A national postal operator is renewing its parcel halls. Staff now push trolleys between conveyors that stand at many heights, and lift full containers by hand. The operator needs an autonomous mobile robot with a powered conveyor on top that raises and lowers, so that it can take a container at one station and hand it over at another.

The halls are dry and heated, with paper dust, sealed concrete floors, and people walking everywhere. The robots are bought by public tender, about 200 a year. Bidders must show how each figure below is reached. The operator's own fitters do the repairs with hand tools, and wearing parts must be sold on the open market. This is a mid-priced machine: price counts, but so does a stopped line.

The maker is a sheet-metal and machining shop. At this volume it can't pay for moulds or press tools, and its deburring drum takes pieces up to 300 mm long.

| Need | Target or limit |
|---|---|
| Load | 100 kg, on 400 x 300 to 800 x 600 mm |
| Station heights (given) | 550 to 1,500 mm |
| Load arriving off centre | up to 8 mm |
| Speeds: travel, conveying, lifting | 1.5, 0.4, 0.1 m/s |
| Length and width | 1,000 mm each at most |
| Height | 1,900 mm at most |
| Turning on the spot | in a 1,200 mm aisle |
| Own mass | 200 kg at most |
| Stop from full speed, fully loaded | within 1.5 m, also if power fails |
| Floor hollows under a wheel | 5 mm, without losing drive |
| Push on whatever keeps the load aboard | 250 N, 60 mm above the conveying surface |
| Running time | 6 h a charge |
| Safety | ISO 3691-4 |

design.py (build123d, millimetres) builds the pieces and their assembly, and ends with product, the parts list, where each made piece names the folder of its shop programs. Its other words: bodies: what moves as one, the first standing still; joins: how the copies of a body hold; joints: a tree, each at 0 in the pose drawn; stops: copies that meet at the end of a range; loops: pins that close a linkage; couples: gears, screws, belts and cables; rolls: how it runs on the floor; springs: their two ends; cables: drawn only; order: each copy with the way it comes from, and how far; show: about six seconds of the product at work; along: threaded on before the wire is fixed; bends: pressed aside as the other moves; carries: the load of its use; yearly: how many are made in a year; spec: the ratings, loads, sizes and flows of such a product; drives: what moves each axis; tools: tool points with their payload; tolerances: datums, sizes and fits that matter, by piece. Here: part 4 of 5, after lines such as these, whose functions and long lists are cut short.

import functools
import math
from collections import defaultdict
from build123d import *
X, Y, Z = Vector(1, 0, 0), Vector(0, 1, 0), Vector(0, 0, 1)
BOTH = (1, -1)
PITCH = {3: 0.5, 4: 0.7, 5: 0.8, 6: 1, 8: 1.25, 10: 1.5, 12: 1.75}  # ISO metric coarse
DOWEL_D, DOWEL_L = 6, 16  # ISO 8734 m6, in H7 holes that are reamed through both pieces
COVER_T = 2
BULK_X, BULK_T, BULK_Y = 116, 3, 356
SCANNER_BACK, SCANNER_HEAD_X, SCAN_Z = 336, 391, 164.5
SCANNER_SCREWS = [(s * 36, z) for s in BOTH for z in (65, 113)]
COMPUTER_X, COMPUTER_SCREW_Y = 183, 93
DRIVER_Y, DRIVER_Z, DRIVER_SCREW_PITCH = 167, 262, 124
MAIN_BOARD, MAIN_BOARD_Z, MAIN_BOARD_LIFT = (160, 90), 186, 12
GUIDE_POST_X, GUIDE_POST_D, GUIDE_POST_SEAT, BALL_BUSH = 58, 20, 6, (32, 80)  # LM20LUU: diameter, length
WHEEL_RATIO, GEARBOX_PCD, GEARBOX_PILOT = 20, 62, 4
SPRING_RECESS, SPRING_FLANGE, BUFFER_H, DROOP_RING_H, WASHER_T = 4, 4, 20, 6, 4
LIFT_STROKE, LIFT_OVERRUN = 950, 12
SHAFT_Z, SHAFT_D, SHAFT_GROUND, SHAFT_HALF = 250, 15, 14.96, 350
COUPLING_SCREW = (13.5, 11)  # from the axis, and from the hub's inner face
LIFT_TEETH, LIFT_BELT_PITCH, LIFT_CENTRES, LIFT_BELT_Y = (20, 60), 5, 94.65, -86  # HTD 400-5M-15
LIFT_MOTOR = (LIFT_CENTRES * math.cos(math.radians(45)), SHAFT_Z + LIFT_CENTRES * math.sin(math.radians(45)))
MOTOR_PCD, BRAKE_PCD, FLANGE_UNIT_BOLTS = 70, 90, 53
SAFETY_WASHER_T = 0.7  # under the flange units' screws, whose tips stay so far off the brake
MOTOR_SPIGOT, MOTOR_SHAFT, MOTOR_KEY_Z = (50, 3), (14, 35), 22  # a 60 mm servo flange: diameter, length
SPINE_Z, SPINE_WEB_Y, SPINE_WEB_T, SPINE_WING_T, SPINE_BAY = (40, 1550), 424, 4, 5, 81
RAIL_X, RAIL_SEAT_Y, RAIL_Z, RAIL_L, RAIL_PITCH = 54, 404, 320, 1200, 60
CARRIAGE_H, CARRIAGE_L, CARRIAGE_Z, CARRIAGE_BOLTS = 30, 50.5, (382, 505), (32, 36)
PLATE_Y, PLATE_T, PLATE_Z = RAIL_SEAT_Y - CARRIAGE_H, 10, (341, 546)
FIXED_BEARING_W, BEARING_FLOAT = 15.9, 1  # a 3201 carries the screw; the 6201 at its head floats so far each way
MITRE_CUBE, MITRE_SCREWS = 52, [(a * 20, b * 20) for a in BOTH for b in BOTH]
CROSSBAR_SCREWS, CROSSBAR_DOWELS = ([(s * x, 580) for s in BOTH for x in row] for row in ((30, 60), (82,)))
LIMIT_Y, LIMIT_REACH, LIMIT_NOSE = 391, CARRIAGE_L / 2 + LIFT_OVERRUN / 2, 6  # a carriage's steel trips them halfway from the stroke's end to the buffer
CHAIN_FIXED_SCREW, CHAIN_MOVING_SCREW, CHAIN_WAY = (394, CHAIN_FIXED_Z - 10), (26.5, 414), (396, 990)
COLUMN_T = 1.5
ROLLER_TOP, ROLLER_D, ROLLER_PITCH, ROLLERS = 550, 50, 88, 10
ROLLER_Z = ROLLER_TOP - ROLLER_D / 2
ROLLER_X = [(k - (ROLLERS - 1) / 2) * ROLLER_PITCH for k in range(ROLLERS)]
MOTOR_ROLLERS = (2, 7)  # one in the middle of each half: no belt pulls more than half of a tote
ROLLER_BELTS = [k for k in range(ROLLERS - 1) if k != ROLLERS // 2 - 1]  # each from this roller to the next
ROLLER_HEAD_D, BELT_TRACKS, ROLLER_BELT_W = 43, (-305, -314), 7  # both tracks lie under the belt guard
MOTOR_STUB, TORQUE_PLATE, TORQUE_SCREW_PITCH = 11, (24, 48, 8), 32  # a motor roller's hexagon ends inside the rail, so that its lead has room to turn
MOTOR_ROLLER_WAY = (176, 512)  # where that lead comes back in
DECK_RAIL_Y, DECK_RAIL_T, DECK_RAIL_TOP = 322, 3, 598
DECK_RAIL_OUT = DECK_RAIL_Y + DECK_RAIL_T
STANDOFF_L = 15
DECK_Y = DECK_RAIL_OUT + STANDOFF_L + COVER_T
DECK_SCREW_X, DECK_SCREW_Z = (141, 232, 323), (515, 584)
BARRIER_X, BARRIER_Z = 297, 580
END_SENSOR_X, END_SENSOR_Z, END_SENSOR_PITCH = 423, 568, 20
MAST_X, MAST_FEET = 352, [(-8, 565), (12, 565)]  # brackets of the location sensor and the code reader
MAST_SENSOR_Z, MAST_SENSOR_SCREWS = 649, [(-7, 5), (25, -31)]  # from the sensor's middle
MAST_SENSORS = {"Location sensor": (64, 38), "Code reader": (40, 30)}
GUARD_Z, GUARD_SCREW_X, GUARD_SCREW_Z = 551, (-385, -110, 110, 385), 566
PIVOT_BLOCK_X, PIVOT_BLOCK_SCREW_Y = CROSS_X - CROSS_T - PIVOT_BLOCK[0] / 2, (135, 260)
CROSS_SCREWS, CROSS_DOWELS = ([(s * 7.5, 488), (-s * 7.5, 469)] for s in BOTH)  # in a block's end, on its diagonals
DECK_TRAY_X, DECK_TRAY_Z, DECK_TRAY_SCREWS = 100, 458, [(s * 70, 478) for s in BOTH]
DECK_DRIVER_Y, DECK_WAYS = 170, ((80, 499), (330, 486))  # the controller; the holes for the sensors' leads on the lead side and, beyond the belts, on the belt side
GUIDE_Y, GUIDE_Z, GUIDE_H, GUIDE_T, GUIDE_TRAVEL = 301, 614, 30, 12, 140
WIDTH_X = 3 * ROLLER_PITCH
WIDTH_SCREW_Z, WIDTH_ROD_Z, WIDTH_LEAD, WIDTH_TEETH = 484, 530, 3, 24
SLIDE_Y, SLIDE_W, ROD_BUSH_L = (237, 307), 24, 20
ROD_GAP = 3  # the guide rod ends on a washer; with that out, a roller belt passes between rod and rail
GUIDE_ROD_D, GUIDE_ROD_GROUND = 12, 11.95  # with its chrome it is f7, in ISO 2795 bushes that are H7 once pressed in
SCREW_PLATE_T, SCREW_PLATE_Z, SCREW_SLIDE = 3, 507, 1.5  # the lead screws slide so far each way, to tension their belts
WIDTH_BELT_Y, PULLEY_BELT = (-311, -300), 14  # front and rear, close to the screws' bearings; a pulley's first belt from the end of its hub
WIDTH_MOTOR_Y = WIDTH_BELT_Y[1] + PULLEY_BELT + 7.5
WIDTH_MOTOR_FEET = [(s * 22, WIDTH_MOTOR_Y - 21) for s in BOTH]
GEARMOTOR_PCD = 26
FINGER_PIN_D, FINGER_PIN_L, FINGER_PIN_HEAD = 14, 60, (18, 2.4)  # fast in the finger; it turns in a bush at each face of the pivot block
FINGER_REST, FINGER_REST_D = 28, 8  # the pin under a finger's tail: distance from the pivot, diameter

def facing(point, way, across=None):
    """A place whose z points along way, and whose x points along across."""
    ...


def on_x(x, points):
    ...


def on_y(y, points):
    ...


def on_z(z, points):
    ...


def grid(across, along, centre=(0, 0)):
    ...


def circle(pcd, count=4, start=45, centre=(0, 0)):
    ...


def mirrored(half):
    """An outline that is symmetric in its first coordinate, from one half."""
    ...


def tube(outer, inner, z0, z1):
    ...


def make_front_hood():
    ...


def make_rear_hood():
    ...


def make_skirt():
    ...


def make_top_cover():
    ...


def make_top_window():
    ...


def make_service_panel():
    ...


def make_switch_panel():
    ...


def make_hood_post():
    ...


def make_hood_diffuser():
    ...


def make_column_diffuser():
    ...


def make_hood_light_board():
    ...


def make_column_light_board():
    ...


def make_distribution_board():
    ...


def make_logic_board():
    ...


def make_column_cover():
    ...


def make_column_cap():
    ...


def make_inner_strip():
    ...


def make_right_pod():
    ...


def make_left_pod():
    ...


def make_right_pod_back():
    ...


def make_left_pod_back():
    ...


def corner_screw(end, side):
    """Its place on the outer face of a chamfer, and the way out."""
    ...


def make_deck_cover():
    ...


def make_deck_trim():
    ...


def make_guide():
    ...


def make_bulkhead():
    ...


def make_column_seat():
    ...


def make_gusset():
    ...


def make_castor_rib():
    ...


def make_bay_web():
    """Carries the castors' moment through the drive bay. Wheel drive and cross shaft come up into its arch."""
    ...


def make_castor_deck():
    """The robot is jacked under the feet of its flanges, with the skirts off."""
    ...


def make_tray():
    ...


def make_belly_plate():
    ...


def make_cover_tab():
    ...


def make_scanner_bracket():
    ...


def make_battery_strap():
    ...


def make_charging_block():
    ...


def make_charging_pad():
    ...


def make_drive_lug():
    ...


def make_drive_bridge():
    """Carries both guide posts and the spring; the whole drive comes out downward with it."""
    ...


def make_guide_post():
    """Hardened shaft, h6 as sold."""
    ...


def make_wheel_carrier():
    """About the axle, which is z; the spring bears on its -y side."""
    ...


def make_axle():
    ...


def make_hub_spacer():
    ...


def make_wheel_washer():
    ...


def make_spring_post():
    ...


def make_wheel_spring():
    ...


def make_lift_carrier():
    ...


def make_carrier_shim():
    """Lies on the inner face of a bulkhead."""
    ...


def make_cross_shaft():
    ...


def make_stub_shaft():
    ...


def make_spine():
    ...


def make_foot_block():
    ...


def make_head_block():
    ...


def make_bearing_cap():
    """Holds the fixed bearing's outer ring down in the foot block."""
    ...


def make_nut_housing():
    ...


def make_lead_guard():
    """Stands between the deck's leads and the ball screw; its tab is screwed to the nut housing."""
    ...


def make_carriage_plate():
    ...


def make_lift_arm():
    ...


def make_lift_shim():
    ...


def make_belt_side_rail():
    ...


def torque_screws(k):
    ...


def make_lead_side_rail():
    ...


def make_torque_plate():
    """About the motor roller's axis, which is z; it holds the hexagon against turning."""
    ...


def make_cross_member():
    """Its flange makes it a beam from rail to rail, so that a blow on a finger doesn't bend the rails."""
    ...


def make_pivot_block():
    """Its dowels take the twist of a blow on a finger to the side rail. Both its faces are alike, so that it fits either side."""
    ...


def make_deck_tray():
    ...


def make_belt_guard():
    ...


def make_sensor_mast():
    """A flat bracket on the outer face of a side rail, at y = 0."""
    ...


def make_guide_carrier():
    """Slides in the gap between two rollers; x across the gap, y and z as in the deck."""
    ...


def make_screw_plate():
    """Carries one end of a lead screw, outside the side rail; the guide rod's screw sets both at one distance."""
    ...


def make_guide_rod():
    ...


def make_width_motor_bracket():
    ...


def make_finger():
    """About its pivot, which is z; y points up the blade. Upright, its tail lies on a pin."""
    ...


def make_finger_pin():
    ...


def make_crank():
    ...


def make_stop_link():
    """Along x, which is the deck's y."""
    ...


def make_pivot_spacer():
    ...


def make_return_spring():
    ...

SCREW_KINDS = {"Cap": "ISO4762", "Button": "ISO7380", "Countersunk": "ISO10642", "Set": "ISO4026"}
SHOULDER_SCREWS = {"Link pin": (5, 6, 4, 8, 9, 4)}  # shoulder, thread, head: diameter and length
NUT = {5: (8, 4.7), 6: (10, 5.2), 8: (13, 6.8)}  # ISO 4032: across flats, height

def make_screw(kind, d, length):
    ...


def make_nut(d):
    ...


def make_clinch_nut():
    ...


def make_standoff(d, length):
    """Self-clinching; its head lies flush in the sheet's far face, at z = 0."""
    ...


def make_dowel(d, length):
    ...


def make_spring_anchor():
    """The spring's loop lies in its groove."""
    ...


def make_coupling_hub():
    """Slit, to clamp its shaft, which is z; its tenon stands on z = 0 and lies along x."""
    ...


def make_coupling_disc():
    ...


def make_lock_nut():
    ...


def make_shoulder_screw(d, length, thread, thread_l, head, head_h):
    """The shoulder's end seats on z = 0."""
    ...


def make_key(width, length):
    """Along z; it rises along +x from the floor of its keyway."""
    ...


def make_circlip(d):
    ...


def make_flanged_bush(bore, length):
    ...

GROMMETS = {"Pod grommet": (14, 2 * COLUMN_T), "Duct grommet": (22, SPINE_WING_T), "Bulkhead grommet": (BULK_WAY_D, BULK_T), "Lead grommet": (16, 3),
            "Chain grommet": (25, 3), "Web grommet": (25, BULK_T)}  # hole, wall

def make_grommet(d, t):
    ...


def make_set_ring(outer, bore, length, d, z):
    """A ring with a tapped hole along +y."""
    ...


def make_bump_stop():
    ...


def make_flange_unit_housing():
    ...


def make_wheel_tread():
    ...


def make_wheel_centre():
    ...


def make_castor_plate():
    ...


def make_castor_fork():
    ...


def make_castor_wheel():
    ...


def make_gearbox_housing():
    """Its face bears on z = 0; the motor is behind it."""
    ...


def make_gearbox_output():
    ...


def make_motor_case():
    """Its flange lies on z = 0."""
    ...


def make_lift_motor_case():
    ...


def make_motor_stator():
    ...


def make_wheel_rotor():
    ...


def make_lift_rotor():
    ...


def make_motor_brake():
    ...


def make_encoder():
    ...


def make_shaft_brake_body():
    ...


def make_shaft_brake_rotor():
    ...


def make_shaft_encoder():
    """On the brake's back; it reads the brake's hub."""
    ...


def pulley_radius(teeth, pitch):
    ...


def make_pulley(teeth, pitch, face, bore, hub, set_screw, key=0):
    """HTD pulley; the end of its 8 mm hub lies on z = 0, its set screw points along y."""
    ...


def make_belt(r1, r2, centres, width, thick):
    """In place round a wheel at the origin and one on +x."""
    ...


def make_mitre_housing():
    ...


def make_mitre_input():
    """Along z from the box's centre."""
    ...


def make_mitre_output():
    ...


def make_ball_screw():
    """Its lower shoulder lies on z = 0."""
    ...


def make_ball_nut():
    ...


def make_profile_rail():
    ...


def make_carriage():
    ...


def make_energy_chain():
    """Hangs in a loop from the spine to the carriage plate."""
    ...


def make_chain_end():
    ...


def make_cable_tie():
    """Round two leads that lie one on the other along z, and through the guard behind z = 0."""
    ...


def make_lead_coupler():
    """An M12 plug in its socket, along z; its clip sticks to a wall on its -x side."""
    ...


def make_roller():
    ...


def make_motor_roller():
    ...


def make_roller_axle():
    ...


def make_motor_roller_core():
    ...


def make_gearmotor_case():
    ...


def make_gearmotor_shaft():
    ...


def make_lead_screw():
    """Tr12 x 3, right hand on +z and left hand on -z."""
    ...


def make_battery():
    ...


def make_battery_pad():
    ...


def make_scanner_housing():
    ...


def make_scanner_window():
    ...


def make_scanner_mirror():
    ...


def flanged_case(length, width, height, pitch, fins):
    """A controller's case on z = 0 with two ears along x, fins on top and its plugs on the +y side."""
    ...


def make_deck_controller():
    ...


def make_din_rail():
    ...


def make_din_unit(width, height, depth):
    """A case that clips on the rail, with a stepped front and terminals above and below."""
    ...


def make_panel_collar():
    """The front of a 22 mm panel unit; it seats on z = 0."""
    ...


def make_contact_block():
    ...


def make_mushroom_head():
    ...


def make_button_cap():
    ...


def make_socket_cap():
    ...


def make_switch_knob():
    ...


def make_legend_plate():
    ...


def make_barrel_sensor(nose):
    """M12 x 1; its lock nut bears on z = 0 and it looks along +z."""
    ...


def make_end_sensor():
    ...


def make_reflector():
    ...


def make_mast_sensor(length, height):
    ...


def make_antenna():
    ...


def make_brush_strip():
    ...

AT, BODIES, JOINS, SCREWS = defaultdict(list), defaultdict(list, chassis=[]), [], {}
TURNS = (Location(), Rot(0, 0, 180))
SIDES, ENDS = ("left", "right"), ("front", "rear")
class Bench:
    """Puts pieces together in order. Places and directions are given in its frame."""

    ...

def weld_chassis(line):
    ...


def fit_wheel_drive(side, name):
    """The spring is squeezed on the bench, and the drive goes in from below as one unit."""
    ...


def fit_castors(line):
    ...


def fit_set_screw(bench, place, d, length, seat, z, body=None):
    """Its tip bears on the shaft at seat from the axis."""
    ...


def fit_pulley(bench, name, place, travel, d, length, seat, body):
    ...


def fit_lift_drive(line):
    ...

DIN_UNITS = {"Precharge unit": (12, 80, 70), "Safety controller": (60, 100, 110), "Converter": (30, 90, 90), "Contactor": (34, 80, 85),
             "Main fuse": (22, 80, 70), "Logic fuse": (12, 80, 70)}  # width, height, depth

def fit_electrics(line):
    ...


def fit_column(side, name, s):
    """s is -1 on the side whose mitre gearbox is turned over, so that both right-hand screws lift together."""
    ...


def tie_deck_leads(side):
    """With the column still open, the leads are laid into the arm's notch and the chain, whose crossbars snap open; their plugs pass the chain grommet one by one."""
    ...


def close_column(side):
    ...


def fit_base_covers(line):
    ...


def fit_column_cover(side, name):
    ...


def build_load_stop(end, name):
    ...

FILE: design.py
def build_width_screw(deck, s):
    """Screw, rod and carriers close a ring; the pulley sits outside it, so that its belt goes on over the screw's end."""
    name = ENDS[s < 0]
    unit, x, body = deck.aside(), s * WIDTH_X, f"{name} lead screw"
    unit.put("Lead screw", facing((x, 0, WIDTH_SCREW_Z), Y), body=body)
    unit.put("Guide rod", facing((x, ROD_GAP / 2, WIDTH_ROD_Z), Y), Z * 20)
    for turn, side in zip(TURNS, SIDES):
        half = unit.turned(Pos(x, 0, 0) * turn)
        inner, outer = facing((0, SLIDE_Y[0] - GUIDE_TRAVEL, WIDTH_ROD_Z), -Y), facing((0, SLIDE_Y[1], WIDTH_ROD_Z), Y, -X)
        half.put("Shaft collar", inner, -245)
        fit_set_screw(half, inner, 5, 5, GUIDE_ROD_GROUND / 2, 6)
        slide = half.aside(body=f"{side} guide")
        carrier = slide.put("Guide carrier")
        for y in (SLIDE_Y[1] - ROD_BUSH_L, SLIDE_Y[0]):
            slide.put("Rod bush", facing((0, y, WIDTH_ROD_Z), Y), -75, press=carrier)
        slide.put("Lead nut", facing((0, SLIDE_Y[0], WIDTH_SCREW_Z), Y), -35)
        slide.screws("Set", 5, 5, [(0, SLIDE_Y[0] + 15, WIDTH_SCREW_Z - 14)], -Z)
        half.take(f"{name} {side} carrier", slide, Y * 100)
        half.put("Shaft collar", outer, 20)
        fit_set_screw(half, outer, 5, 5, GUIDE_ROD_GROUND / 2, 6)
    fit_pulley(unit, "Width pulley", facing((x, WIDTH_BELT_Y[s < 0] + PULLEY_BELT, WIDTH_SCREW_Z), -Y), 50, 4, 6, 5, body)
    return unit


ROLLER_BELT_ORDER = sorted(ROLLER_BELTS, key=lambda k: k % 2)  # the inner track first


def roller_belt(k):
    """The belt from roller k to the next; neighbours take turns on the two tracks."""
    return facing((ROLLER_X[k], BELT_TRACKS[k % 2], ROLLER_Z), Y)


def build_deck():
    """Each unit is screwed to the lead-side rail as it goes in, and lies in a fixture with its other end. The endless belts go on over the open belt side; that rail closes the frame."""
    deck = Bench(body="deck")
    far, near = (deck.turned(turn) for turn in TURNS)
    idlers = [k for k in range(ROLLERS) if k not in MOTOR_ROLLERS]

    def rail(bench, name):
        plate = bench.put(name)
        bench.clinch(plate, on_y(DECK_RAIL_Y, [(s * WIDTH_X, SCREW_PLATE_Z) for s in BOTH]), -Y)
        bench.clinch(plate, [(s * x, DECK_RAIL_Y, z) for s in BOTH for x in DECK_SCREW_X for z in DECK_SCREW_Z], Y, "Standoff M5x18", -22)

    def bolt_load_stop(side, s):
        side.screws("Cap", 6, 16, [(s * PIVOT_BLOCK_X + x, DECK_RAIL_OUT, z) for x, z in CROSS_SCREWS], Y)

    def fit_screw_plate(side, s, length):
        bearing = side.aside(Pos(s * WIDTH_X, DECK_RAIL_OUT, 0))
        plate = bearing.put("Screw plate")
        bearing.put("Screw bush", facing((0, 0, WIDTH_SCREW_Z), -Y), 8, press=plate)
        side.take(plate.lower(), bearing, Y * 20)
        side.screws("Cap", 6, length, [(s * WIDTH_X, DECK_RAIL_OUT + SCREW_PLATE_T, WIDTH_ROD_Z)], Y)
        side.screws("Button", 5, 8, [(s * WIDTH_X, DECK_RAIL_OUT + SCREW_PLATE_T, SCREW_PLATE_Z)], Y)

    rail(far, "Lead-side rail")
    for end, name, s in zip((far, near), ENDS, BOTH):
        deck.take(f"{name} load stop", build_load_stop(end, name), Y * -10, X * s * 80)
        bolt_load_stop(far, s)
    for name, s in zip(ENDS, BOTH):
        deck.take(f"{name} width screw", build_width_screw(deck, s), Y * -12, Z * 170)
        fit_screw_plate(far, s, 16)
    for y, s in sorted(zip(WIDTH_BELT_Y, BOTH), reverse=True):
        deck.put("Width belt", facing((0, y, WIDTH_SCREW_Z), Y, X * s), -45)
    tray, floor = deck.aside(), DECK_TRAY_Z + COVER_T
    pan = tray.put("Deck tray")
    for s in BOTH:
        tray.clinch(pan, on_y(s * (DECK_RAIL_Y - COVER_T), DECK_TRAY_SCREWS), Y * -s)
    tray.put("Deck controller", Pos(0, DECK_DRIVER_Y, floor), 35)
    tray.screws("Button", 5, 10, [(s * 55, DECK_DRIVER_Y, DECK_TRAY_Z) for s in BOTH], -Z)
    deck.take("deck tray", tray, Z * -60)
    far.screws("Button", 5, 8, on_y(DECK_RAIL_OUT, DECK_TRAY_SCREWS), Y)
    drive, motor = deck.aside(), facing((0, WIDTH_MOTOR_Y, WIDTH_SCREW_Z), -Y)
    drive.clinch(drive.put("Width motor bracket"), on_z(floor + 3, WIDTH_MOTOR_FEET), Z)
    drive.step([drive.lay("Width motor case", motor), drive.lay("Width motor shaft", motor, "width motor")], Y * 30)
    drive.screws("Cap", 3, 8, on_y(WIDTH_MOTOR_Y - 3, circle(GEARMOTOR_PCD, centre=(0, WIDTH_SCREW_Z))), -Y)
    fit_pulley(drive, "Double pulley", facing((0, WIDTH_BELT_Y[1] + PULLEY_BELT, WIDTH_SCREW_Z), -Y), 30, 4, 6, 3, "width motor")
    deck.take("width motor", drive, Y * 30, Z * 60)
    deck.screws("Button", 5, 8, on_z(DECK_TRAY_Z, WIDTH_MOTOR_FEET), -Z)
    for k, x in enumerate(ROLLER_X):
        place, body = facing((x, 0, ROLLER_Z), Y), f"roller {k + 1}"
        if k in idlers:
            deck.step([deck.lay("Roller", place, body), deck.lay("Roller axle", place)], Y * -20, Z * 110)
            far.screws("Button", 8, 16, [(x, DECK_RAIL_OUT, ROLLER_Z)], Y)
        else:
            driven, stub = deck.aside(), Vector(x, DECK_RAIL_Y, ROLLER_Z)
            driven.step([driven.lay("Motor roller", place, body), driven.lay("Motor roller core", place)])
            driven.put("Torque plate", facing(stub, Y), 15)
            driven.screws("Set", 4, 6, [stub + (MOTOR_STUB / 2 + 6, -TORQUE_PLATE[2] / 2, 0)], X)
            deck.take(f"motor {body}", driven, Y * -20, Z * 110)
            far.screws("Button", 6, 10, on_y(DECK_RAIL_OUT, torque_screws(k)), Y)
    for k in ROLLER_BELT_ORDER:
        deck.put("Roller belt", roller_belt(k), -35)
    closing = near.aside()
    rail(closing, "Belt-side rail")
    near.take("belt-side rail", closing, Y * 20)
    near.screws("Button", 8, 16, [(x, DECK_RAIL_OUT, ROLLER_Z) for x in ROLLER_X], Y)
    near.screws("Button", 5, 8, on_y(DECK_RAIL_OUT, DECK_TRAY_SCREWS), Y)
    for s in BOTH:
        bolt_load_stop(near, s)
        near.put("Thick washer M6", facing((s * WIDTH_X, DECK_RAIL_Y, WIDTH_ROD_Z), -Y), X * 22, Z * 25, Y * -10, Z * 70)
        fit_screw_plate(near, s, 20)
    near.put("Belt guard", Location(), Z * 90)
    near.screws("Button", 3, 6, [(x, DECK_RAIL_Y - COLUMN_T, GUARD_SCREW_Z) for x in GUARD_SCREW_X], -Y, then=[Z * 70])
    far.several("Lead grommet", on_y(DECK_RAIL_Y, mirrored([MOTOR_ROLLER_WAY])), Y, 8)
    for side, name, sensor, way in zip((far, near), SIDES, MAST_SENSORS, DECK_WAYS):
        for s in BOTH:
            side.put("Light barrier", facing((s * BARRIER_X, DECK_RAIL_OUT, BARRIER_Z), -Y), -12)
        side.several("Lead grommet", on_y(DECK_RAIL_Y, mirrored([way])), Y, 8)
        side.put("End sensor", facing((END_SENSOR_X, DECK_RAIL_OUT, END_SENSOR_Z), Y), 10)
        side.screws("Cap", 3, 16, [(END_SENSOR_X, DECK_RAIL_OUT + 13, END_SENSOR_Z + k * END_SENSOR_PITCH / 2) for k in BOTH], Y)
        side.put("Reflector", facing((2 - END_SENSOR_X, DECK_RAIL_Y, END_SENSOR_Z), -Y), 10, glue=("Lead-side rail-1" if side is far else "Belt-side rail-1"))
        side.put("Guide", Pos(0, GUIDE_Y, GUIDE_Z), Z * 40, body=f"{name} guide")
        backs = [Vector(s * WIDTH_X, GUIDE_Y + GUIDE_T + 7, GUIDE_Z) for s in BOTH]
        side.several("Thick washer M5", backs, Y, 5, f"{name} guide")
        side.screws("Button", 5, 20, [back + Y * 2 for back in backs], Y, f"{name} guide")
        mast = side.turned(Pos(MAST_X, DECK_RAIL_OUT, 0))
        bracket = mast.aside()
        bracket.clinch(bracket.put(f"{sensor} mast"), on_y(3, MAST_FEET), Y)
        mast.take(f"{name} mast", bracket, Y * 25)
        mast.screws("Button", 5, 8, on_y(-DECK_RAIL_T, MAST_FEET), -Y, travel=35, then=[Z * 80])
        mast.put(sensor, facing((0, 0, MAST_SENSOR_Z), -Y), Z * 60)
        mast.screws("Button", 4, 6, [(x, 3, MAST_SENSOR_Z + z) for x, z in MAST_SENSOR_SCREWS], Y)
    return deck


def bolt_deck(side):
    side.screws("Cap", 8, 16, on_y(DECK_RAIL_Y, CROSSBAR_SCREWS), -Y, "deck", travel=40, then=[Z * 80])


def fit_deck_covers(line):
    far, near = (line.turned(turn, "deck") for turn in TURNS)
    for end in (far, near):
        end.put("Deck cover", Location(), X * 440)
        for s in BOTH:
            end.screws("Button", 5, 8, [(x, s * DECK_Y, DECK_SCREW_Z[0]) for x in DECK_SCREW_X], Y * s)
            corner, out = corner_screw(1, s)
            end.screws("Button", 5, 6, [corner], out)
    for side in (far, near):
        side.put("Deck trim", Location(), Y * 9.5, Z * 140)
        side.screws("Button", 5, 8, [(s * x, DECK_Y, DECK_SCREW_Z[1]) for s in BOTH for x in DECK_SCREW_X], Y)


LINE = Bench()
LEFT, RIGHT = (LINE.turned(turn) for turn in TURNS)
weld_chassis(LINE)
fit_lift_drive(LINE)
fit_wheel_drive(LEFT, "left")
fit_wheel_drive(RIGHT, "right")
fit_castors(LINE)
fit_electrics(LINE)
fit_base_covers(LINE)
fit_column(LEFT, "left", 1)
LINE.take("deck", build_deck(), Y * -720)  # onto the left lift arm's dowels; a trestle bears its other side until the right column is on
bolt_deck(LEFT)
fit_column(RIGHT, "right", -1)
bolt_deck(RIGHT)
tie_deck_leads(LEFT)
close_column(LEFT)
close_column(RIGHT)
fit_deck_covers(LINE)
fit_column_cover(LEFT, "left")
fit_column_cover(RIGHT, "right")


def copies(name, piece):
    return [place * piece for place in AT[name]]


if __name__ == "__main__":
    assembly = Compound(children=[
        *copies("Bulkhead", make_bulkhead()),  # Bulkhead
        *copies("Clinch nut", make_clinch_nut()),  # Clinch nut
        *copies("Standoff M4x15", make_standoff(4, BULK_T + MAIN_BOARD_LIFT)),  # Standoff M4x15
        *copies("Column seat", make_column_seat()),  # Column seat
        *copies("Gusset", make_gusset()),  # Gusset
        *copies("Drive lug", make_drive_lug()),  # Drive lug
        *copies("Castor deck", make_castor_deck()),  # Castor deck
        *copies("Tray", make_tray()),  # Tray
        *copies("Castor rib", make_castor_rib()),  # Castor rib
        *copies("Bay web", make_bay_web()),  # Bay web
        *copies("Cover tab", make_cover_tab()),  # Cover tab
        *copies("Lift carrier", make_lift_carrier()),  # Lift carrier
        *copies("Flange unit housing", make_flange_unit_housing()),  # Flange unit housing
        *copies("Flange unit insert", make_set_ring(22.3, SHAFT_D, 20, 4, 16.5)),  # Flange unit insert
        *copies("Safety washer M6", tube(10, 6.4, 0, SAFETY_WASHER_T)),  # Safety washer M6
        *copies("Lift motor case", make_lift_motor_case()),  # Lift motor case
        *copies("Lift motor stator", make_motor_stator()),  # Lift motor stator
        *copies("Lift motor rotor", make_lift_rotor()),  # Lift motor rotor
        *copies("Lift encoder", make_encoder()),  # Lift encoder
        *copies("Lift brake body", make_shaft_brake_body()),  # Lift brake body
        *copies("Lift brake rotor", make_shaft_brake_rotor()),  # Lift brake rotor
        *copies("Shaft encoder", make_shaft_encoder()),  # Shaft encoder
        *copies("Cross shaft", make_cross_shaft()),  # Cross shaft
        *copies("Key 5x20", make_key(5, 20)),  # Key 5x20
        *copies("Large lift pulley", make_pulley(LIFT_TEETH[1], LIFT_BELT_PITCH, 17, SHAFT_D, 36, 5, key=5)),  # Large lift pulley
        *copies("Small lift pulley", make_pulley(LIFT_TEETH[0], LIFT_BELT_PITCH, 17, MOTOR_SHAFT[0], 24, 4, key=5)),  # Small lift pulley
        *copies("Lift belt", make_belt(*[pulley_radius(teeth, LIFT_BELT_PITCH) for teeth in LIFT_TEETH[::-1]], LIFT_CENTRES, 15, 1.8)),  # Lift belt
        *copies("Stub shaft", make_stub_shaft()),  # Stub shaft
        *copies("Coupling hub", make_coupling_hub()),  # Coupling hub
        *copies("Coupling disc", make_coupling_disc()),  # Coupling disc
        *copies("Carrier shim", make_carrier_shim()),  # Carrier shim
        *copies("Drive bridge", make_drive_bridge()),  # Drive bridge
        *copies("Guide post", make_guide_post()),  # Guide post
        *copies("Wheel carrier", make_wheel_carrier()),  # Wheel carrier
        *copies("Ball bush", tube(BALL_BUSH[0] - 0.02, GUIDE_POST_D + 0.04, 0, BALL_BUSH[1])),  # Ball bush
        *copies("Bearing 6004 inner ring", tube(27, 20, 0, 12)),  # Bearing 6004 inner ring
        *copies("Bearing 6004 outer ring", tube(42, 27.6, 0, 12)),  # Bearing 6004 outer ring
        *copies("Hub spacer", make_hub_spacer()),  # Hub spacer
        *copies("Axle", make_axle()),  # Axle
        *copies("Circlip 20", make_circlip(20)),  # Circlip 20
        *copies("Key 6x28", make_key(6, 28)),  # Key 6x28
        *copies("Gearbox housing", make_gearbox_housing()),  # Gearbox housing
        *copies("Gearbox output", make_gearbox_output()),  # Gearbox output
        *copies("Wheel motor case", make_motor_case()),  # Wheel motor case
        *copies("Wheel motor stator", make_motor_stator()),  # Wheel motor stator
        *copies("Wheel motor rotor", make_wheel_rotor()),  # Wheel motor rotor
        *copies("Wheel brake", make_motor_brake()),  # Wheel brake
        *copies("Wheel encoder", make_encoder()),  # Wheel encoder

        *copies("Wheel centre", make_wheel_centre()),  # Wheel centre
        *copies("Wheel tread", make_wheel_tread()),  # Wheel tread
        *copies("Wheel washer", make_wheel_washer()),  # Wheel washer
        *copies("Spring post", make_spring_post()),  # Spring post
        *copies("Bump stop", make_bump_stop()),  # Bump stop
        *copies("Wheel spring", make_wheel_spring()),  # Wheel spring
        *copies("Droop ring", tube(34, GUIDE_POST_D, 0, DROOP_RING_H)),  # Droop ring
        *copies("Nut M6", make_nut(6)),  # Nut M6
        *copies("Castor plate", make_castor_plate()),  # Castor plate
        *copies("Castor fork", make_castor_fork()),  # Castor fork
        *copies("Castor wheel", make_castor_wheel()),  # Castor wheel
        *copies("Nut M8", make_nut(8)),  # Nut M8
        *copies("Bulkhead grommet", make_grommet(*GROMMETS["Bulkhead grommet"])),  # Bulkhead grommet
        *copies("Web grommet", make_grommet(*GROMMETS["Web grommet"])),  # Web grommet
        *copies("Scanner bracket", make_scanner_bracket()),  # Scanner bracket
        *copies("Scanner housing", make_scanner_housing()),  # Scanner housing
        *copies("Scanner window", make_scanner_window()),  # Scanner window
        *copies("Scanner mirror", make_scanner_mirror()),  # Scanner mirror
        *copies("Charging block", make_charging_block()),  # Charging block
        *copies("Charging pad", make_charging_pad()),  # Charging pad
        *copies("Nut M5", make_nut(5)),  # Nut M5
        *copies("Computer", flanged_case(170, 110, 60, 2 * COMPUTER_SCREW_Y, 9)),  # Computer
        *copies("Distribution board", make_distribution_board()),  # Distribution board
        *copies("Logic board", make_logic_board()),  # Logic board
        *copies("DIN rail", make_din_rail()),  # DIN rail
        *copies("Precharge unit", make_din_unit(*DIN_UNITS["Precharge unit"])),  # Precharge unit
        *copies("Safety controller", make_din_unit(*DIN_UNITS["Safety controller"])),  # Safety controller
        *copies("Converter", make_din_unit(*DIN_UNITS["Converter"])),  # Converter
        *copies("Contactor", make_din_unit(*DIN_UNITS["Contactor"])),  # Contactor
        *copies("Main fuse", make_din_unit(*DIN_UNITS["Main fuse"])),  # Main fuse
        *copies("Logic fuse", make_din_unit(*DIN_UNITS["Logic fuse"])),  # Logic fuse
        *copies("Motor controller", flanged_case(110, 70, 40, DRIVER_SCREW_PITCH, 5)),  # Motor controller
        *copies("Radio", flanged_case(110, 70, 32, DRIVER_SCREW_PITCH, 3)),  # Radio
        *copies("Battery", make_battery()),  # Battery
        *copies("Battery pad", make_battery_pad()),  # Battery pad
        *copies("Battery strap", make_battery_strap()),  # Battery strap
        *copies("Service panel", make_service_panel()),  # Service panel
        *copies("Start button", make_button_cap()),  # Start button
        *copies("Button collar", make_panel_collar()),  # Button collar
        *copies("Button contacts", make_contact_block()),  # Button contacts
        *copies("Legend plate", make_legend_plate()),  # Legend plate
        *copies("Reset button", make_button_cap()),  # Reset button
        *copies("Release button", make_button_cap()),  # Release button
        *copies("Socket cap", make_socket_cap()),  # Socket cap
        *copies("Socket collar", make_panel_collar()),  # Socket collar
        *copies("Socket contacts", make_contact_block()),  # Socket contacts
        *copies("Charge socket cap", make_socket_cap()),  # Charge socket cap
        *copies("Charge socket collar", make_panel_collar()),  # Charge socket collar
        *copies("Charge socket contacts", make_contact_block()),  # Charge socket contacts
        *copies("Switch panel", make_switch_panel()),  # Switch panel
        *copies("Main switch knob", make_switch_knob()),  # Main switch knob
        *copies("Main switch collar", make_panel_collar()),  # Main switch collar
        *copies("Main switch contacts", make_contact_block()),  # Main switch contacts
        *copies("Spine", make_spine()),  # Spine
        *copies("Duct grommet", make_grommet(*GROMMETS["Duct grommet"])),  # Duct grommet
        *copies("Profile rail", make_profile_rail()),  # Profile rail
        *copies("Carriage", make_carriage()),  # Carriage
        *copies("Mitre gearbox housing", make_mitre_housing()),  # Mitre gearbox housing
        *copies("Mitre gearbox input", make_mitre_input()),  # Mitre gearbox input
        *copies("Mitre gearbox output", make_mitre_output()),  # Mitre gearbox output
        *copies("Foot block", make_foot_block()),  # Foot block
        *copies("Ball screw", make_ball_screw()),  # Ball screw
        *copies("Ball nut", make_ball_nut()),  # Ball nut
        *copies("Nut housing", make_nut_housing()),  # Nut housing
        *copies("Bearing 3201 inner ring", tube(18.4, 12, 0, FIXED_BEARING_W)),  # Bearing 3201 inner ring
        *copies("Bearing 3201 outer ring", tube(32, 19, 0, FIXED_BEARING_W)),  # Bearing 3201 outer ring
        *copies("Bearing cap", make_bearing_cap()),  # Bearing cap
        *copies("Lock nut", make_lock_nut()),  # Lock nut
        *copies("Bearing 6201 inner ring", tube(18.4, 12, 0, 10)),  # Bearing 6201 inner ring
        *copies("Bearing 6201 outer ring", tube(32, 19, 0, 10)),  # Bearing 6201 outer ring
        *copies("Key 3x16", make_key(3, 16)),  # Key 3x16
        *copies("Head block", make_head_block()),  # Head block
        *copies("Limit switch", make_barrel_sensor(LIMIT_NOSE)),  # Limit switch
        *copies("Lead coupler", make_lead_coupler()),  # Lead coupler
        *copies("Chain grommet", make_grommet(*GROMMETS["Chain grommet"])),  # Chain grommet
        *copies("Lead grommet", make_grommet(*GROMMETS["Lead grommet"])),  # Lead grommet
        *copies("Energy chain", make_energy_chain()),  # Energy chain
        *copies("Chain end", make_chain_end()),  # Chain end
        *copies("Lead guard", make_lead_guard()),  # Lead guard
        *copies("Cable tie", make_cable_tie()),  # Cable tie
        *copies("Carriage plate", make_carriage_plate()),  # Carriage plate
        *copies("Lift arm", make_lift_arm()),  # Lift arm
        *copies("Dowel", make_dowel(DOWEL_D, DOWEL_L)),  # Dowel
        *copies("Inner strip", make_inner_strip()),  # Inner strip
        *copies("Brush strip", make_brush_strip()),  # Brush strip
        *copies("Washer M8", tube(16, 8.4, 0, 1.6)),  # Washer M8
        *copies("Belly plate", make_belly_plate()),  # Belly plate
        *copies("Washer M5", tube(10, 5.3, 0, 1)),  # Washer M5
        *copies("Hood post", make_hood_post()),  # Hood post
        *copies("Skirt", make_skirt()),  # Skirt
        *copies("Front hood", make_front_hood()),  # Front hood
        *copies("Hood diffuser", make_hood_diffuser()),  # Hood diffuser
        *copies("Hood light board", make_hood_light_board()),  # Hood light board
        *copies("Rear hood", make_rear_hood()),  # Rear hood
        *copies("Top cover", make_top_cover()),  # Top cover
        *copies("Top window", make_top_window()),  # Top window
        *copies("Belt-side rail", make_belt_side_rail()),  # Belt-side rail
        *copies("Standoff M5x18", make_standoff(5, DECK_RAIL_T + STANDOFF_L)),  # Standoff M5x18
        *copies("Cross member", make_cross_member()),  # Cross member
        *copies("Pivot block", make_pivot_block()),  # Pivot block
        *copies("Pivot bush", make_flanged_bush(FINGER_PIN_D, 12)),  # Pivot bush
        *copies("Finger rest", make_dowel(FINGER_REST_D, 40)),  # Finger rest
        *copies("Stop motor case", make_gearmotor_case()),  # Stop motor case
        *copies("Stop motor shaft", make_gearmotor_shaft()),  # Stop motor shaft
        *copies("Light barrier", make_barrel_sensor(8)),  # Light barrier
        *copies("Spring anchor", make_spring_anchor()),  # Spring anchor
        *copies("Stop link", make_stop_link()),  # Stop link
        *copies("Crank", make_crank()),  # Crank
        *copies("Link pin", make_shoulder_screw(*SHOULDER_SCREWS["Link pin"])),  # Link pin
        *copies("Finger", make_finger()),  # Finger
        *copies("Pivot spacer", make_pivot_spacer()),  # Pivot spacer
        *copies("Finger pin", make_finger_pin()),  # Finger pin
        *copies("Circlip 14", make_circlip(FINGER_PIN_D)),  # Circlip 14
        *copies("Return spring", make_return_spring()),  # Return spring
        *copies("Deck tray", make_deck_tray()),  # Deck tray
        *copies("Deck controller", make_deck_controller()),  # Deck controller
        *copies("Width motor bracket", make_width_motor_bracket()),  # Width motor bracket
        *copies("Width motor case", make_gearmotor_case()),  # Width motor case
        *copies("Width motor shaft", make_gearmotor_shaft()),  # Width motor shaft
        *copies("Double pulley", make_pulley(WIDTH_TEETH, 3, 21, 8, 18, 4)),  # Double pulley
        *copies("Lead screw", make_lead_screw()),  # Lead screw
        *copies("Width pulley", make_pulley(WIDTH_TEETH, 3, 10, 12, 22, 4)),  # Width pulley
        *copies("Guide rod", make_guide_rod()),  # Guide rod
        *copies("Shaft collar", make_set_ring(22, GUIDE_ROD_D, 12, 5, 6)),  # Shaft collar
        *copies("Guide carrier", make_guide_carrier()),  # Guide carrier
        *copies("Rod bush", tube(16, GUIDE_ROD_D, 0, ROD_BUSH_L)),  # Rod bush
        *copies("Lead nut", tube(17.98, 12.1, 0, 30)),  # Lead nut
        *copies("Width belt", make_belt(*[pulley_radius(WIDTH_TEETH, 3)] * 2, WIDTH_X, 9, 1.3)),  # Width belt
        *copies("Roller", make_roller()),  # Roller
        *copies("Roller axle", make_roller_axle()),  # Roller axle
        *copies("Motor roller", make_motor_roller()),  # Motor roller
        *copies("Motor roller core", make_motor_roller_core()),  # Motor roller core
        *copies("Roller belt", make_belt(ROLLER_HEAD_D / 2, ROLLER_HEAD_D / 2, ROLLER_PITCH, ROLLER_BELT_W, 2.2)),  # Roller belt
        *copies("Belt guard", make_belt_guard()),  # Belt guard
        *copies("Lead-side rail", make_lead_side_rail()),  # Lead-side rail
        *copies("Torque plate", make_torque_plate()),  # Torque plate
        *copies("Thick washer M6", tube(17, 6.4, 0, ROD_GAP)),  # Thick washer M6
        *copies("Screw plate", make_screw_plate()),  # Screw plate
        *copies("Screw bush", make_flanged_bush(8, 5.5)),  # Screw bush
        *copies("End sensor", make_end_sensor()),  # End sensor
        *copies("Reflector", make_reflector()),  # Reflector
        *copies("Guide", make_guide()),  # Guide
        *copies("Thick washer M5", tube(15, 5.3, 0, 2)),  # Thick washer M5
        *copies("Location sensor mast", make_sensor_mast()),  # Location sensor mast
        *copies("Location sensor", make_mast_sensor(*MAST_SENSORS["Location sensor"])),  # Location sensor
        *copies("Code reader mast", make_sensor_mast()),  # Code reader mast
        *copies("Code reader", make_mast_sensor(*MAST_SENSORS["Code reader"])),  # Code reader
        *copies("Lift shim", make_lift_shim()),  # Lift shim
        *copies("Deck cover", make_deck_cover()),  # Deck cover
        *copies("Deck trim", make_deck_trim()),  # Deck trim
        *copies("Column cover", make_column_cover()),  # Column cover
        *copies("Column cap", make_column_cap()),  # Column cap
        *copies("Antenna", make_antenna()),  # Antenna
        *copies("Column diffuser", make_column_diffuser()),  # Column diffuser
        *copies("Column light board", make_column_light_board()),  # Column light board
        *copies("Right pod", make_right_pod()),  # Right pod
        *copies("Stop button head", make_mushroom_head()),  # Stop button head
        *copies("Stop button collar", make_panel_collar()),  # Stop button collar
        *copies("Stop button contacts", make_contact_block()),  # Stop button contacts
        *copies("Right pod back", make_right_pod_back()),  # Right pod back
        *copies("Pod grommet", make_grommet(*GROMMETS["Pod grommet"])),  # Pod grommet
        *copies("Left pod", make_left_pod()),  # Left pod
        *copies("Left pod back", make_left_pod_back()),  # Left pod back
        *copies("Button screw M3x6", make_screw("Button", 3, 6)),  # Button screw M3x6
        *copies("Button screw M4x6", make_screw("Button", 4, 6)),  # Button screw M4x6
        *copies("Button screw M4x8", make_screw("Button", 4, 8)),  # Button screw M4x8
        *copies("Button screw M5x6", make_screw("Button", 5, 6)),  # Button screw M5x6
        *copies("Button screw M5x8", make_screw("Button", 5, 8)),  # Button screw M5x8
        *copies("Button screw M5x10", make_screw("Button", 5, 10)),  # Button screw M5x10
        *copies("Button screw M5x16", make_screw("Button", 5, 16)),  # Button screw M5x16
        *copies("Button screw M5x20", make_screw("Button", 5, 20)),  # Button screw M5x20
        *copies("Button screw M6x8", make_screw("Button", 6, 8)),  # Button screw M6x8
        *copies("Button screw M6x10", make_screw("Button", 6, 10)),  # Button screw M6x10
        *copies("Button screw M6x16", make_screw("Button", 6, 16)),  # Button screw M6x16
        *copies("Button screw M6x20", make_screw("Button", 6, 20)),  # Button screw M6x20
        *copies("Button screw M8x16", make_screw("Button", 8, 16)),  # Button screw M8x16
        *copies("Button screw M8x25", make_screw("Button", 8, 25)),  # Button screw M8x25
        *copies("Cap screw M3x8", make_screw("Cap", 3, 8)),  # Cap screw M3x8
        *copies("Cap screw M3x16", make_screw("Cap", 3, 16)),  # Cap screw M3x16
        *copies("Cap screw M4x10", make_screw("Cap", 4, 10)),  # Cap screw M4x10
        *copies("Cap screw M5x10", make_screw("Cap", 5, 10)),  # Cap screw M5x10
        *copies("Cap screw M5x12", make_screw("Cap", 5, 12)),  # Cap screw M5x12
        *copies("Cap screw M5x16", make_screw("Cap", 5, 16)),  # Cap screw M5x16
        *copies("Cap screw M5x20", make_screw("Cap", 5, 20)),  # Cap screw M5x20
        *copies("Cap screw M5x50", make_screw("Cap", 5, 50)),  # Cap screw M5x50
        *copies("Cap screw M6x12", make_screw("Cap", 6, 12)),  # Cap screw M6x12
        *copies("Cap screw M6x16", make_screw("Cap", 6, 16)),  # Cap screw M6x16
        *copies("Cap screw M6x20", make_screw("Cap", 6, 20)),  # Cap screw M6x20
        *copies("Cap screw M6x25", make_screw("Cap", 6, 25)),  # Cap screw M6x25
        *copies("Cap screw M8x16", make_screw("Cap", 8, 16)),  # Cap screw M8x16
        *copies("Cap screw M8x20", make_screw("Cap", 8, 20)),  # Cap screw M8x20
        *copies("Cap screw M8x25", make_screw("Cap", 8, 25)),  # Cap screw M8x25
        *copies("Cap screw M10x25", make_screw("Cap", 10, 25)),  # Cap screw M10x25
        *copies("Countersunk screw M3x8", make_screw("Countersunk", 3, 8)),  # Countersunk screw M3x8
        *copies("Countersunk screw M6x25", make_screw("Countersunk", 6, 25)),  # Countersunk screw M6x25
        *copies("Set screw M4x4", make_screw("Set", 4, 4)),  # Set screw M4x4
        *copies("Set screw M4x5", make_screw("Set", 4, 5)),  # Set screw M4x5
        *copies("Set screw M4x6", make_screw("Set", 4, 6)),  # Set screw M4x6
        *copies("Set screw M5x5", make_screw("Set", 5, 5)),  # Set screw M5x5
        *copies("Set screw M5x10", make_screw("Set", 5, 10)),  # Set screw M5x10
    ])


# ================================================================ the product
WHITE, SLATE, BLACK = "#eeeef2 paint", "#26394d paint", "black plastic"
SHEET, BAR, STEEL = "aluminium 5052-H32", "aluminium 6061-T6", "mild steel S235"
MADE = {
    (SHEET, WHITE): ("Front hood", "Rear hood", "Top cover", "Service panel", "Switch panel", "Right pod", "Left pod", "Deck trim"),
    (SHEET, SLATE): ("Skirt", "Column cover", "Column cap", "Inner strip", "Right pod back", "Left pod back", "Deck cover", "Deck tray", "Belt guard", "Belly plate"),
    (STEEL, SLATE): ("Bulkhead", "Column seat", "Gusset", "Castor deck", "Tray", "Cover tab", "Drive lug", "Castor rib", "Bay web", "Cross member", "Belt-side rail",
                     "Lead-side rail", "Screw plate"),
    (STEEL, "zinc steel"): ("Hood post", "Scanner bracket", "Battery strap", "Bearing cap", "Lift carrier", "Width motor bracket", "Stop link", "Wheel washer", "Torque plate"),
    (SHEET, "aluminium"): ("Lead guard",),
    (STEEL, "#aab4c0 paint"): ("Code reader mast",),
    (STEEL, "black paint"): ("Location sensor mast",),
    (BAR, "aluminium"): ("Wheel carrier", "Drive bridge", "Spring post", "Foot block", "Head block", "Nut housing", "Carriage plate", "Lift arm", "Guide carrier",
                         "Finger", "Crank", "Hub spacer", "Pivot spacer", "Pivot block"),
    ("aluminium 6063-T6", "aluminium"): ("Spine", "Guide"),
    ("steel C45", "blackened steel"): ("Axle", "Cross shaft", "Stub shaft", "Finger pin"),
    ("steel C45", "chrome"): ("Guide rod",),
    ("hardened shaft steel", "ground steel"): ("Guide post",),
    ("stainless steel 304", "stainless steel"): ("Lift shim", "Carrier shim"),
    ("spring steel", "zinc steel"): ("Wheel spring",),
    ("spring steel", "bright steel"): ("Return spring",),
    ("copper", "nickel"): ("Charging pad",),
    ("bakelite", BLACK): ("Charging block",),
    ("acrylic", "grey plastic"): ("Top window",),
    ("PC", "#35e0a0 plastic"): ("Hood diffuser", "Column diffuser"),
    ("FR4", "green"): ("Hood light board", "Column light board", "Distribution board", "Logic board"),
}


def thread(d, points, way, depth, male=False, pitch=None):
    """Threads that run from each point against way."""
    return [{"male": male, "d": d, "pitch": pitch or PITCH[d], "from": list(p), "to": list(Vector(p) - way * depth)} for p in points]


def unit(name, parts):
    """A bought unit; each part has its material, finish, grams and threads."""
    return {part: {"bought": name, "material": material, "finish": finish, "grams": grams, **({"threads": sum(threads, [])} if threads else {})}
            for part, (material, finish, grams, *threads) in parts.items()}


def item(part, name, *data, **words):
    return {part: {**unit(name, {part: data})[part], **words}}


def panel_unit(kind, name, collar, heads):
    return unit(name, {f"{kind} collar": ("PA6", collar, 14, thread(22, [(0, 0, 0)], Z, 8, True, 1.5)),
                       f"{kind} contacts": ("PA6", "grey plastic", 32, thread(22, [(0, 0, -COVER_T)], Z, 6, False, 1.5)),
                       **{head: ("PA6", finish, 10) for head, finish in heads.items()}})


def pulley(part, teeth, pitch, bore, hub, set_screw, grams):
    return item(part, f"timing pulley HTD {pitch}M, {teeth} teeth, bore {bore}" + ", for two belts" * part.startswith("Double"), "aluminium", "aluminium", grams,
                thread(set_screw, [(0, hub / 2, 4)], Y, (hub - bore) / 2))


ORIGIN, CHAIN = [(0, 0, 0)], "energy chain 15 x 23, inside 12 x 17, radius 45, 680 long, crossbars that snap open, with end brackets and their steel nuts"
MOTOR_FLANGE, GEARMOTOR_FLANGE = thread(5, on_z(0, circle(MOTOR_PCD)), Z, 10), thread(3, on_z(0, circle(GEARMOTOR_PCD)), Z, 6)
ROLLER_ENDS = [thread(8, [(0, 0, s * DECK_RAIL_Y)], Z * s, 15) for s in BOTH]
BOUGHT = {
    **{name: {"bought": f"{SCREW_KINDS[kind]} M{d}x{length}", **({"finish": "blackened steel"} if kind == "Button" else {})} for name, (kind, d, length) in SCREWS.items()},
    **{f"Nut M{d}": {"bought": f"ISO4032 M{d}"} for d in NUT},
    **{f"Bearing {number} {ring} ring": {"bought": f"BEARING {number}"} for number in (6004, 6201) for ring in ("inner", "outer")},
    **{f"Key {w}x{length}": {"bought": f"parallel key DIN6885 A {w} x {w} x {length}", "material": "steel C45", "finish": "bright steel"} for w, length in ((3, 16), (5, 20), (6, 28))},
    **{name: {"bought": f"shoulder screw {d} x {length}, M{m}, ISO 7379", "material": "alloy steel 12.9", "finish": "blackened steel", "threads": thread(m, ORIGIN, Z, reach, True)}
       for name, (d, length, m, reach, *_) in SHOULDER_SCREWS.items()},
    **{f"Standoff {size}": {"bought": f"STANDOFF {size}"} for size in ("M4x15", "M5x18")},
    **{name: {"bought": f"rubber grommet for a hole of {d}, wall {t:g}", "material": "rubber", "finish": "black rubber"} for name, (d, t) in GROMMETS.items()},
    "Clinch nut": {"bought": "CLINCH M5"},
    "Washer M8": {"bought": "ISO7089 M8"},
    "Washer M5": {"bought": "ISO7089 M5"},
    **item("Thick washer M5", "thick washer DIN 7349 M5, 15 x 2", "steel", "zinc steel", 2.4),
    **item("Thick washer M6", "thick washer DIN 7349 M6, 17 x 3", "steel", "zinc steel", 4.6),
    **item("Safety washer M6", "ribbed safety washer M6, 10 x 0.7", "spring steel", "blackened steel", 0.25),
    **item("Dowel", "hardened dowel pin ISO 8734 6 m6 x 16", "bearing steel", "ground steel", 3.5),
    **item("Finger rest", "hardened dowel pin ISO 8734 8 m6 x 40", "bearing steel", "ground steel", 16),
    **item("Spring anchor", "grooved post for extension springs, 7 x 10.5, M4", "steel", "blackened steel", 4, thread(4, ORIGIN, Z, 10, True)),
    **item("Battery pad", "self-adhesive EPDM foam strip 40 x 6, 190 long", "foam", "black rubber", 7),
    **unit("Oldham coupling 40 x 50 with clamping hubs, bores 15, 18 Nm, for 2 mm of offset", {
        "Coupling hub": ("aluminium", "aluminium", 58, thread(5, on_y(-0.5, [COUPLING_SCREW]), Y, 12)), "Coupling disc": ("acetal", BLACK, 15)}),
    **item("Circlip 20", "shaft circlip DIN 471 20 x 1.2, groove 19 x 1.3", "spring steel", "blackened steel", 1.3, flexible=True),
    **item("Circlip 14", "shaft circlip DIN 471 14 x 1, groove 13.4 x 1.1", "spring steel", "blackened steel", 0.6, flexible=True),
    **item("Pivot bush", "flanged composite bush 14 x 16 x 12, PTFE lined", "steel", "bronze", 5),
    **item("Ball bush", "linear ball bush LM20LUU, 20 x 32 x 80, sealed, 2.7 kN", "bearing steel", "ground steel", 180),
    **item("Droop ring", "polyurethane stop ring 20 x 34 x 6", "rubber", "black rubber", 4),
    **unit("double-row angular contact ball bearing 3201-2RS, 12 x 32 x 15.9, 5.6 kN static", {
        "Bearing 3201 inner ring": ("bearing steel", "ground steel", 20), "Bearing 3201 outer ring": ("bearing steel", "ground steel", 38)}),
    **item("Lock nut", "self-locking slotted nut M12 x 1", "steel", "zinc steel", 12, thread(12, [(0, 0, 7.6)], Z, 7.6, False, 1)),
    **item("Screw bush", "flanged composite bush 8 x 10 x 5.5", "steel", "bronze", 2),
    **item("Rod bush", "sintered bronze bush 12 x 16 x 20", "bronze", "bronze", 12),
    **item("Shaft collar", "shaft collar DIN 705 A 12", "steel", "zinc steel", 24, thread(5, [(0, 11, 6)], Y, 5)),
    **item("Bump stop", "rubber buffer 20 x 20, stud M6", "rubber", "black rubber", 14, thread(6, ORIGIN, Z, 12, True)),
    **unit("drive wheel 200 x 50, antistatic polyurethane on aluminium, bore 20 with keyway, 300 kg", {
        "Wheel centre": ("aluminium", "aluminium", 900), "Wheel tread": ("polyurethane", "#3a3a3a rubber", 420)}),
    **unit("swivel castor for guided vehicles, top plate 100 x 85, 80 x 32 polyurethane, 120 high, trail 25, 200 kg", {
        "Castor plate": ("steel", "zinc steel", 295), "Castor fork": ("steel", "zinc steel", 304), "Castor wheel": ("polyurethane", "grey", 150)}),
    **unit("servo motor 24 V 400 W 3000 rpm with planetary gearbox 20:1, 0.6 Nm brake with release screw, and safety encoder", {
        "Gearbox housing": ("steel", "blackened steel", 800, thread(5, on_z(0, circle(GEARBOX_PCD)), Z, 11)), "Gearbox output": ("steel", "bright steel", 330),
        "Wheel motor case": ("aluminium", "black paint", 330), "Wheel motor stator": ("copper", "copper", 620), "Wheel motor rotor": ("steel", "bright steel", 300),
        "Wheel brake": ("steel", "zinc steel", 380), "Wheel encoder": ("PA6", BLACK, 60)}),
    **unit("servo motor 24 V 400 W 3000 rpm, 1.27 Nm, flange 60, shaft 14 with keyway, with absolute encoder", {
        "Lift motor case": ("aluminium", "black paint", 330, MOTOR_FLANGE), "Lift motor stator": ("copper", "copper", 620),
        "Lift motor rotor": ("steel", "bright steel", 270), "Lift encoder": ("PA6", BLACK, 60)}),
    **unit("spring-applied brake 24 V 25 W, 8 Nm, bore 15 with keyway, with safety encoder", {
        "Lift brake body": ("steel", "zinc steel", 1300, thread(5, on_z(0, circle(BRAKE_PCD, 3, 90)), -Z, 10)), "Lift brake rotor": ("steel", "grey steel", 160),
        "Shaft encoder": ("PA6", BLACK, 110)}),
    **unit("oval flanged bearing unit UFL002, shaft 15, bolts 53 apart, with set screw", {
        "Flange unit housing": ("zinc", "zinc steel", 75), "Flange unit insert": ("bearing steel", "bright steel", 35, thread(4, [(0, 11.1, 16.5)], Y, 3.6))}),
    **pulley("Large lift pulley", LIFT_TEETH[1], LIFT_BELT_PITCH, SHAFT_D, 36, 5, 380),
    **pulley("Small lift pulley", LIFT_TEETH[0], LIFT_BELT_PITCH, MOTOR_SHAFT[0], 24, 4, 36),
    **pulley("Width pulley", WIDTH_TEETH, 3, 12, 22, 4, 14),
    **pulley("Double pulley", WIDTH_TEETH, 3, 8, 18, 4, 24),
    **item("Lift belt", "timing belt HTD 400-5M-15", "rubber", "black rubber", 21, flexible=True),
    **item("Width belt", "timing belt HTD 600-3M-9", "rubber", "black rubber", 13, flexible=True),
    **item("Roller belt", "elastic three-rib belt PJ 314", "rubber", "black rubber", 7, flexible=True),
    **unit("mitre gearbox 1:1, 52 cube, hollow shafts 15 and 10, 12 Nm", {
        "Mitre gearbox housing": ("aluminium", "aluminium", 260, thread(5, on_y(MITRE_CUBE / 2, MITRE_SCREWS), Y, 10)),
        "Mitre gearbox input": ("steel", "bright steel", 210), "Mitre gearbox output": ("steel", "bright steel", 80)}),
    **unit("ball screw and nut 16 x 10, thread 1220 long, ends machined, 10.8 kN", {
        "Ball screw": ("bearing steel", "bright steel", 1860, thread(12, [(0, 0, -FIXED_BEARING_W)], Z, 10, True, 1)), "Ball nut": ("bearing steel", "grey steel", 240)}),
    **unit("profile rail and carriage 20, standard, 1200 long, 17.8 kN", {
        "Profile rail": ("bearing steel", "ground steel", 2650),
        "Carriage": ("bearing steel", "ground steel", 300, thread(5, on_z(CARRIAGE_H, grid(*CARRIAGE_BOLTS[::-1])), Z, 7))}),
    **item("Energy chain", CHAIN, "PA6", BLACK, 140, thread(5, [(-SPINE_BAY, *CHAIN_FIXED_SCREW)], -X, 6), flexible=True),
    **item("Chain end", CHAIN, "PA6", BLACK, 8, thread(5, on_y(PLATE_Y, [CHAIN_MOVING_SCREW]), -Y, 9)),
    **item("Lead coupler", "M12 plug and socket, keyed, 16 A, in a self-adhesive clip", "TPU", BLACK, 30),
    **item("Cable tie", "cable tie 3.6 x 140, nylon, 180 N", "PA6", BLACK, 0.3, flexible=True),
    **item("Brush strip", "self-adhesive brush strip 38 x 4, 1187 long, nylon bristles", "PA6", BLACK, 70, flexible=True),
    **unit("conveyor roller 50 x 644, sealed bearings, ribbed belt head, axle tapped M8", {
        "Roller": ("steel", "#18222e paint", 950), "Roller axle": ("steel", "zinc steel", 530, *ROLLER_ENDS)}),
    **unit("motor roller 50 x 636, 24 V 80 W brushless, planetary gearbox 21:1, Hall sensors, spring-applied brake 5 Nm, hexagon stub 11", {
        "Motor roller": ("steel", "#18222e paint", 940), "Motor roller core": ("steel", "zinc steel", 1650, ROLLER_ENDS[1])}),
    **unit("planetary gear motor 32, 24 V 15 W, 111:1, with encoder", {
        "Stop motor case": ("steel", "bright steel", 330, GEARMOTOR_FLANGE), "Stop motor shaft": ("steel", "bright steel", 15)}),
    **unit("planetary gear motor 32, 24 V 25 W, 14:1, with encoder", {
        "Width motor case": ("steel", "bright steel", 310, GEARMOTOR_FLANGE), "Width motor shaft": ("steel", "bright steel", 15)}),
    **unit("lead screw Tr12 x 3, right and left hand, ends machined, with two bronze nuts", {"Lead screw": ("steel", "bright steel", 480), "Lead nut": ("bronze", "bronze", 38)}),
    **item("Battery", "lithium iron phosphate battery 25.6 V 60 Ah, 100 A, with protection, thermistor and charge gauge on CAN", "ABS", BLACK, 13000),
    **unit("safety laser scanner 24 V 7 W, 275 degrees", {
        "Scanner housing": ("aluminium", "black paint", 900, thread(5, on_x(SCANNER_BACK, SCANNER_SCREWS), -X, 9)),
        "Scanner window": ("PC", BLACK, 150), "Scanner mirror": ("aluminium", "chrome", 100)}),
    **item("Computer", "fanless computer 24 V 35 W with inertial sensor and CAN", "aluminium", "black paint", 1300),
    **item("Motor controller", "servo controller 24 V, 25 A, 50 A peak, with its own logic supply, safe torque off and brake output", "aluminium", "black paint", 420),
    **item("Radio", "WLAN client 24 V 6 W, two antenna sockets", "aluminium", "grey paint", 280),
    **item("Deck controller", "conveyor controller 24 V 16 A, five motor outputs, two brake outputs, twelve inputs, CAN, its own logic supply, safe torque off", "aluminium", "black paint", 380, thread(5, [(s * 55, 0, 0) for s in BOTH], -Z, 9)),
    **item("DIN rail", "top-hat rail EN 60715 35 x 7.5, 262 long", "steel", "zinc steel", 80),
    **item("Safety controller", "safety controller 24 V 5 W with speed and position monitor, short-proof outputs, for DIN rail, with clip", "PC", "#e8c416 plastic", 400),
    **item("Converter", "DC converter 24 V 8 A for DIN rail, with clip", "aluminium", "aluminium", 350),
    **item("Contactor", "DC contactor 80 A, coil 24 V, with mirror contact, for DIN rail, with clip", "PA6", "grey plastic", 350),
    **item("Main fuse", "fuse 80 A in holder for DIN rail, with clip", "PA6", "grey plastic", 150),
    **item("Logic fuse", "fuse 15 A in holder for DIN rail, with clip", "PA6", "grey plastic", 40),
    **item("Precharge unit", "precharge relay 24 V with resistor 22 ohm, for DIN rail, with clip", "PA6", "grey plastic", 60),
    **panel_unit("Stop button", "emergency stop button 22 mm, 38 mm head, pull release, 2 NC", BLACK, {"Stop button head": "#c8141e plastic"}),
    **panel_unit("Button", "lit push button 22 mm, 24 V, 1 NO", BLACK, {"Start button": "#a8b820 plastic", "Reset button": "#16245e plastic", "Release button": "#16245e plastic"}),
    **panel_unit("Socket", "panel socket 22 mm, RJ45, with cap", BLACK, {"Socket cap": BLACK}),
    **panel_unit("Charge socket", "panel socket 22 mm, two poles, keyed, 24 V 10 A, with cap", BLACK, {"Charge socket cap": BLACK}),
    **panel_unit("Main switch", "selector switch 22 mm, 24 V 6 A, 2 NO", BLACK, {"Main switch knob": BLACK}),
    **item("Legend plate", "self-adhesive legend plate 19 x 28", "aluminium", "aluminium", 2),
    **item("Limit switch", "inductive sensor M12, 24 V, 4 mm range", "brass", "nickel", 20, thread(12, [(0, 0, LIMIT_NOSE)], Z, LIMIT_NOSE, True, 1)),
    **item("Light barrier", "photoelectric sensor M12, 24 V", "brass", "nickel", 20, thread(12, [(0, 0, 8)], Z, 8, True, 1)),
    **item("End sensor", "retro-reflective sensor 24 V", "ABS", "#1f4fa8 plastic", 15),
    **item("Reflector", "self-adhesive reflector 30 x 24", "acrylic", "white plastic", 3),
    **item("Location sensor", "distance sensor 24 V 2 W", "ABS", "#14286e plastic", 60, thread(4, on_z(0, MAST_SENSOR_SCREWS), -Z, 4)),
    **item("Code reader", "code reader 24 V 3 W", "aluminium", "aluminium", 50, thread(4, on_z(0, MAST_SENSOR_SCREWS), -Z, 4)),
    **item("Antenna", "rod antenna 2.4 and 5 GHz, bulkhead mount", "ABS", BLACK, 22, thread(6, ORIGIN, Z, 10, True)),
}


def place(turn, point):
    return [round(v, 3) + 0.0 for v in (turn * Location(point)).position]


def hinge(name, on, at, axis, turn=TURNS[0], moves=None, **words):
    return {"name": name, "type": "hinge", "on": on, "moves": moves or name, "at": place(turn, at), "axis": list(axis), **words}


JOINTS, STOPS, LOOPS, COUPLES, SPRINGS, BENDS, DRIVES = [], [], [], [], [], [], []
JOINTS += [
    {"name": "lift", "type": "slide", "on": "chassis", "moves": "deck", "at": [RAIL_X, PLATE_Y, CARRIAGE_Z[0]], "axis": list(Z), "range": [-LIFT_OVERRUN, LIFT_STROKE + LIFT_OVERRUN]},
    hinge("cross shaft", "chassis", (0, 0, SHAFT_Z), Y),
    hinge("lift rotor", "chassis", (LIFT_MOTOR[0], 0, LIFT_MOTOR[1]), Y),
    hinge("width motor", "deck", (0, WIDTH_MOTOR_Y, WIDTH_SCREW_Z), Y),
]
STOPS += [{"joint": "lift", "at": at, "between": ["Carriage plate-1", stop]} for at, stop in ((-LIFT_OVERRUN, "Bump stop-3"), (LIFT_STROKE + LIFT_OVERRUN, "Bump stop-4"))]
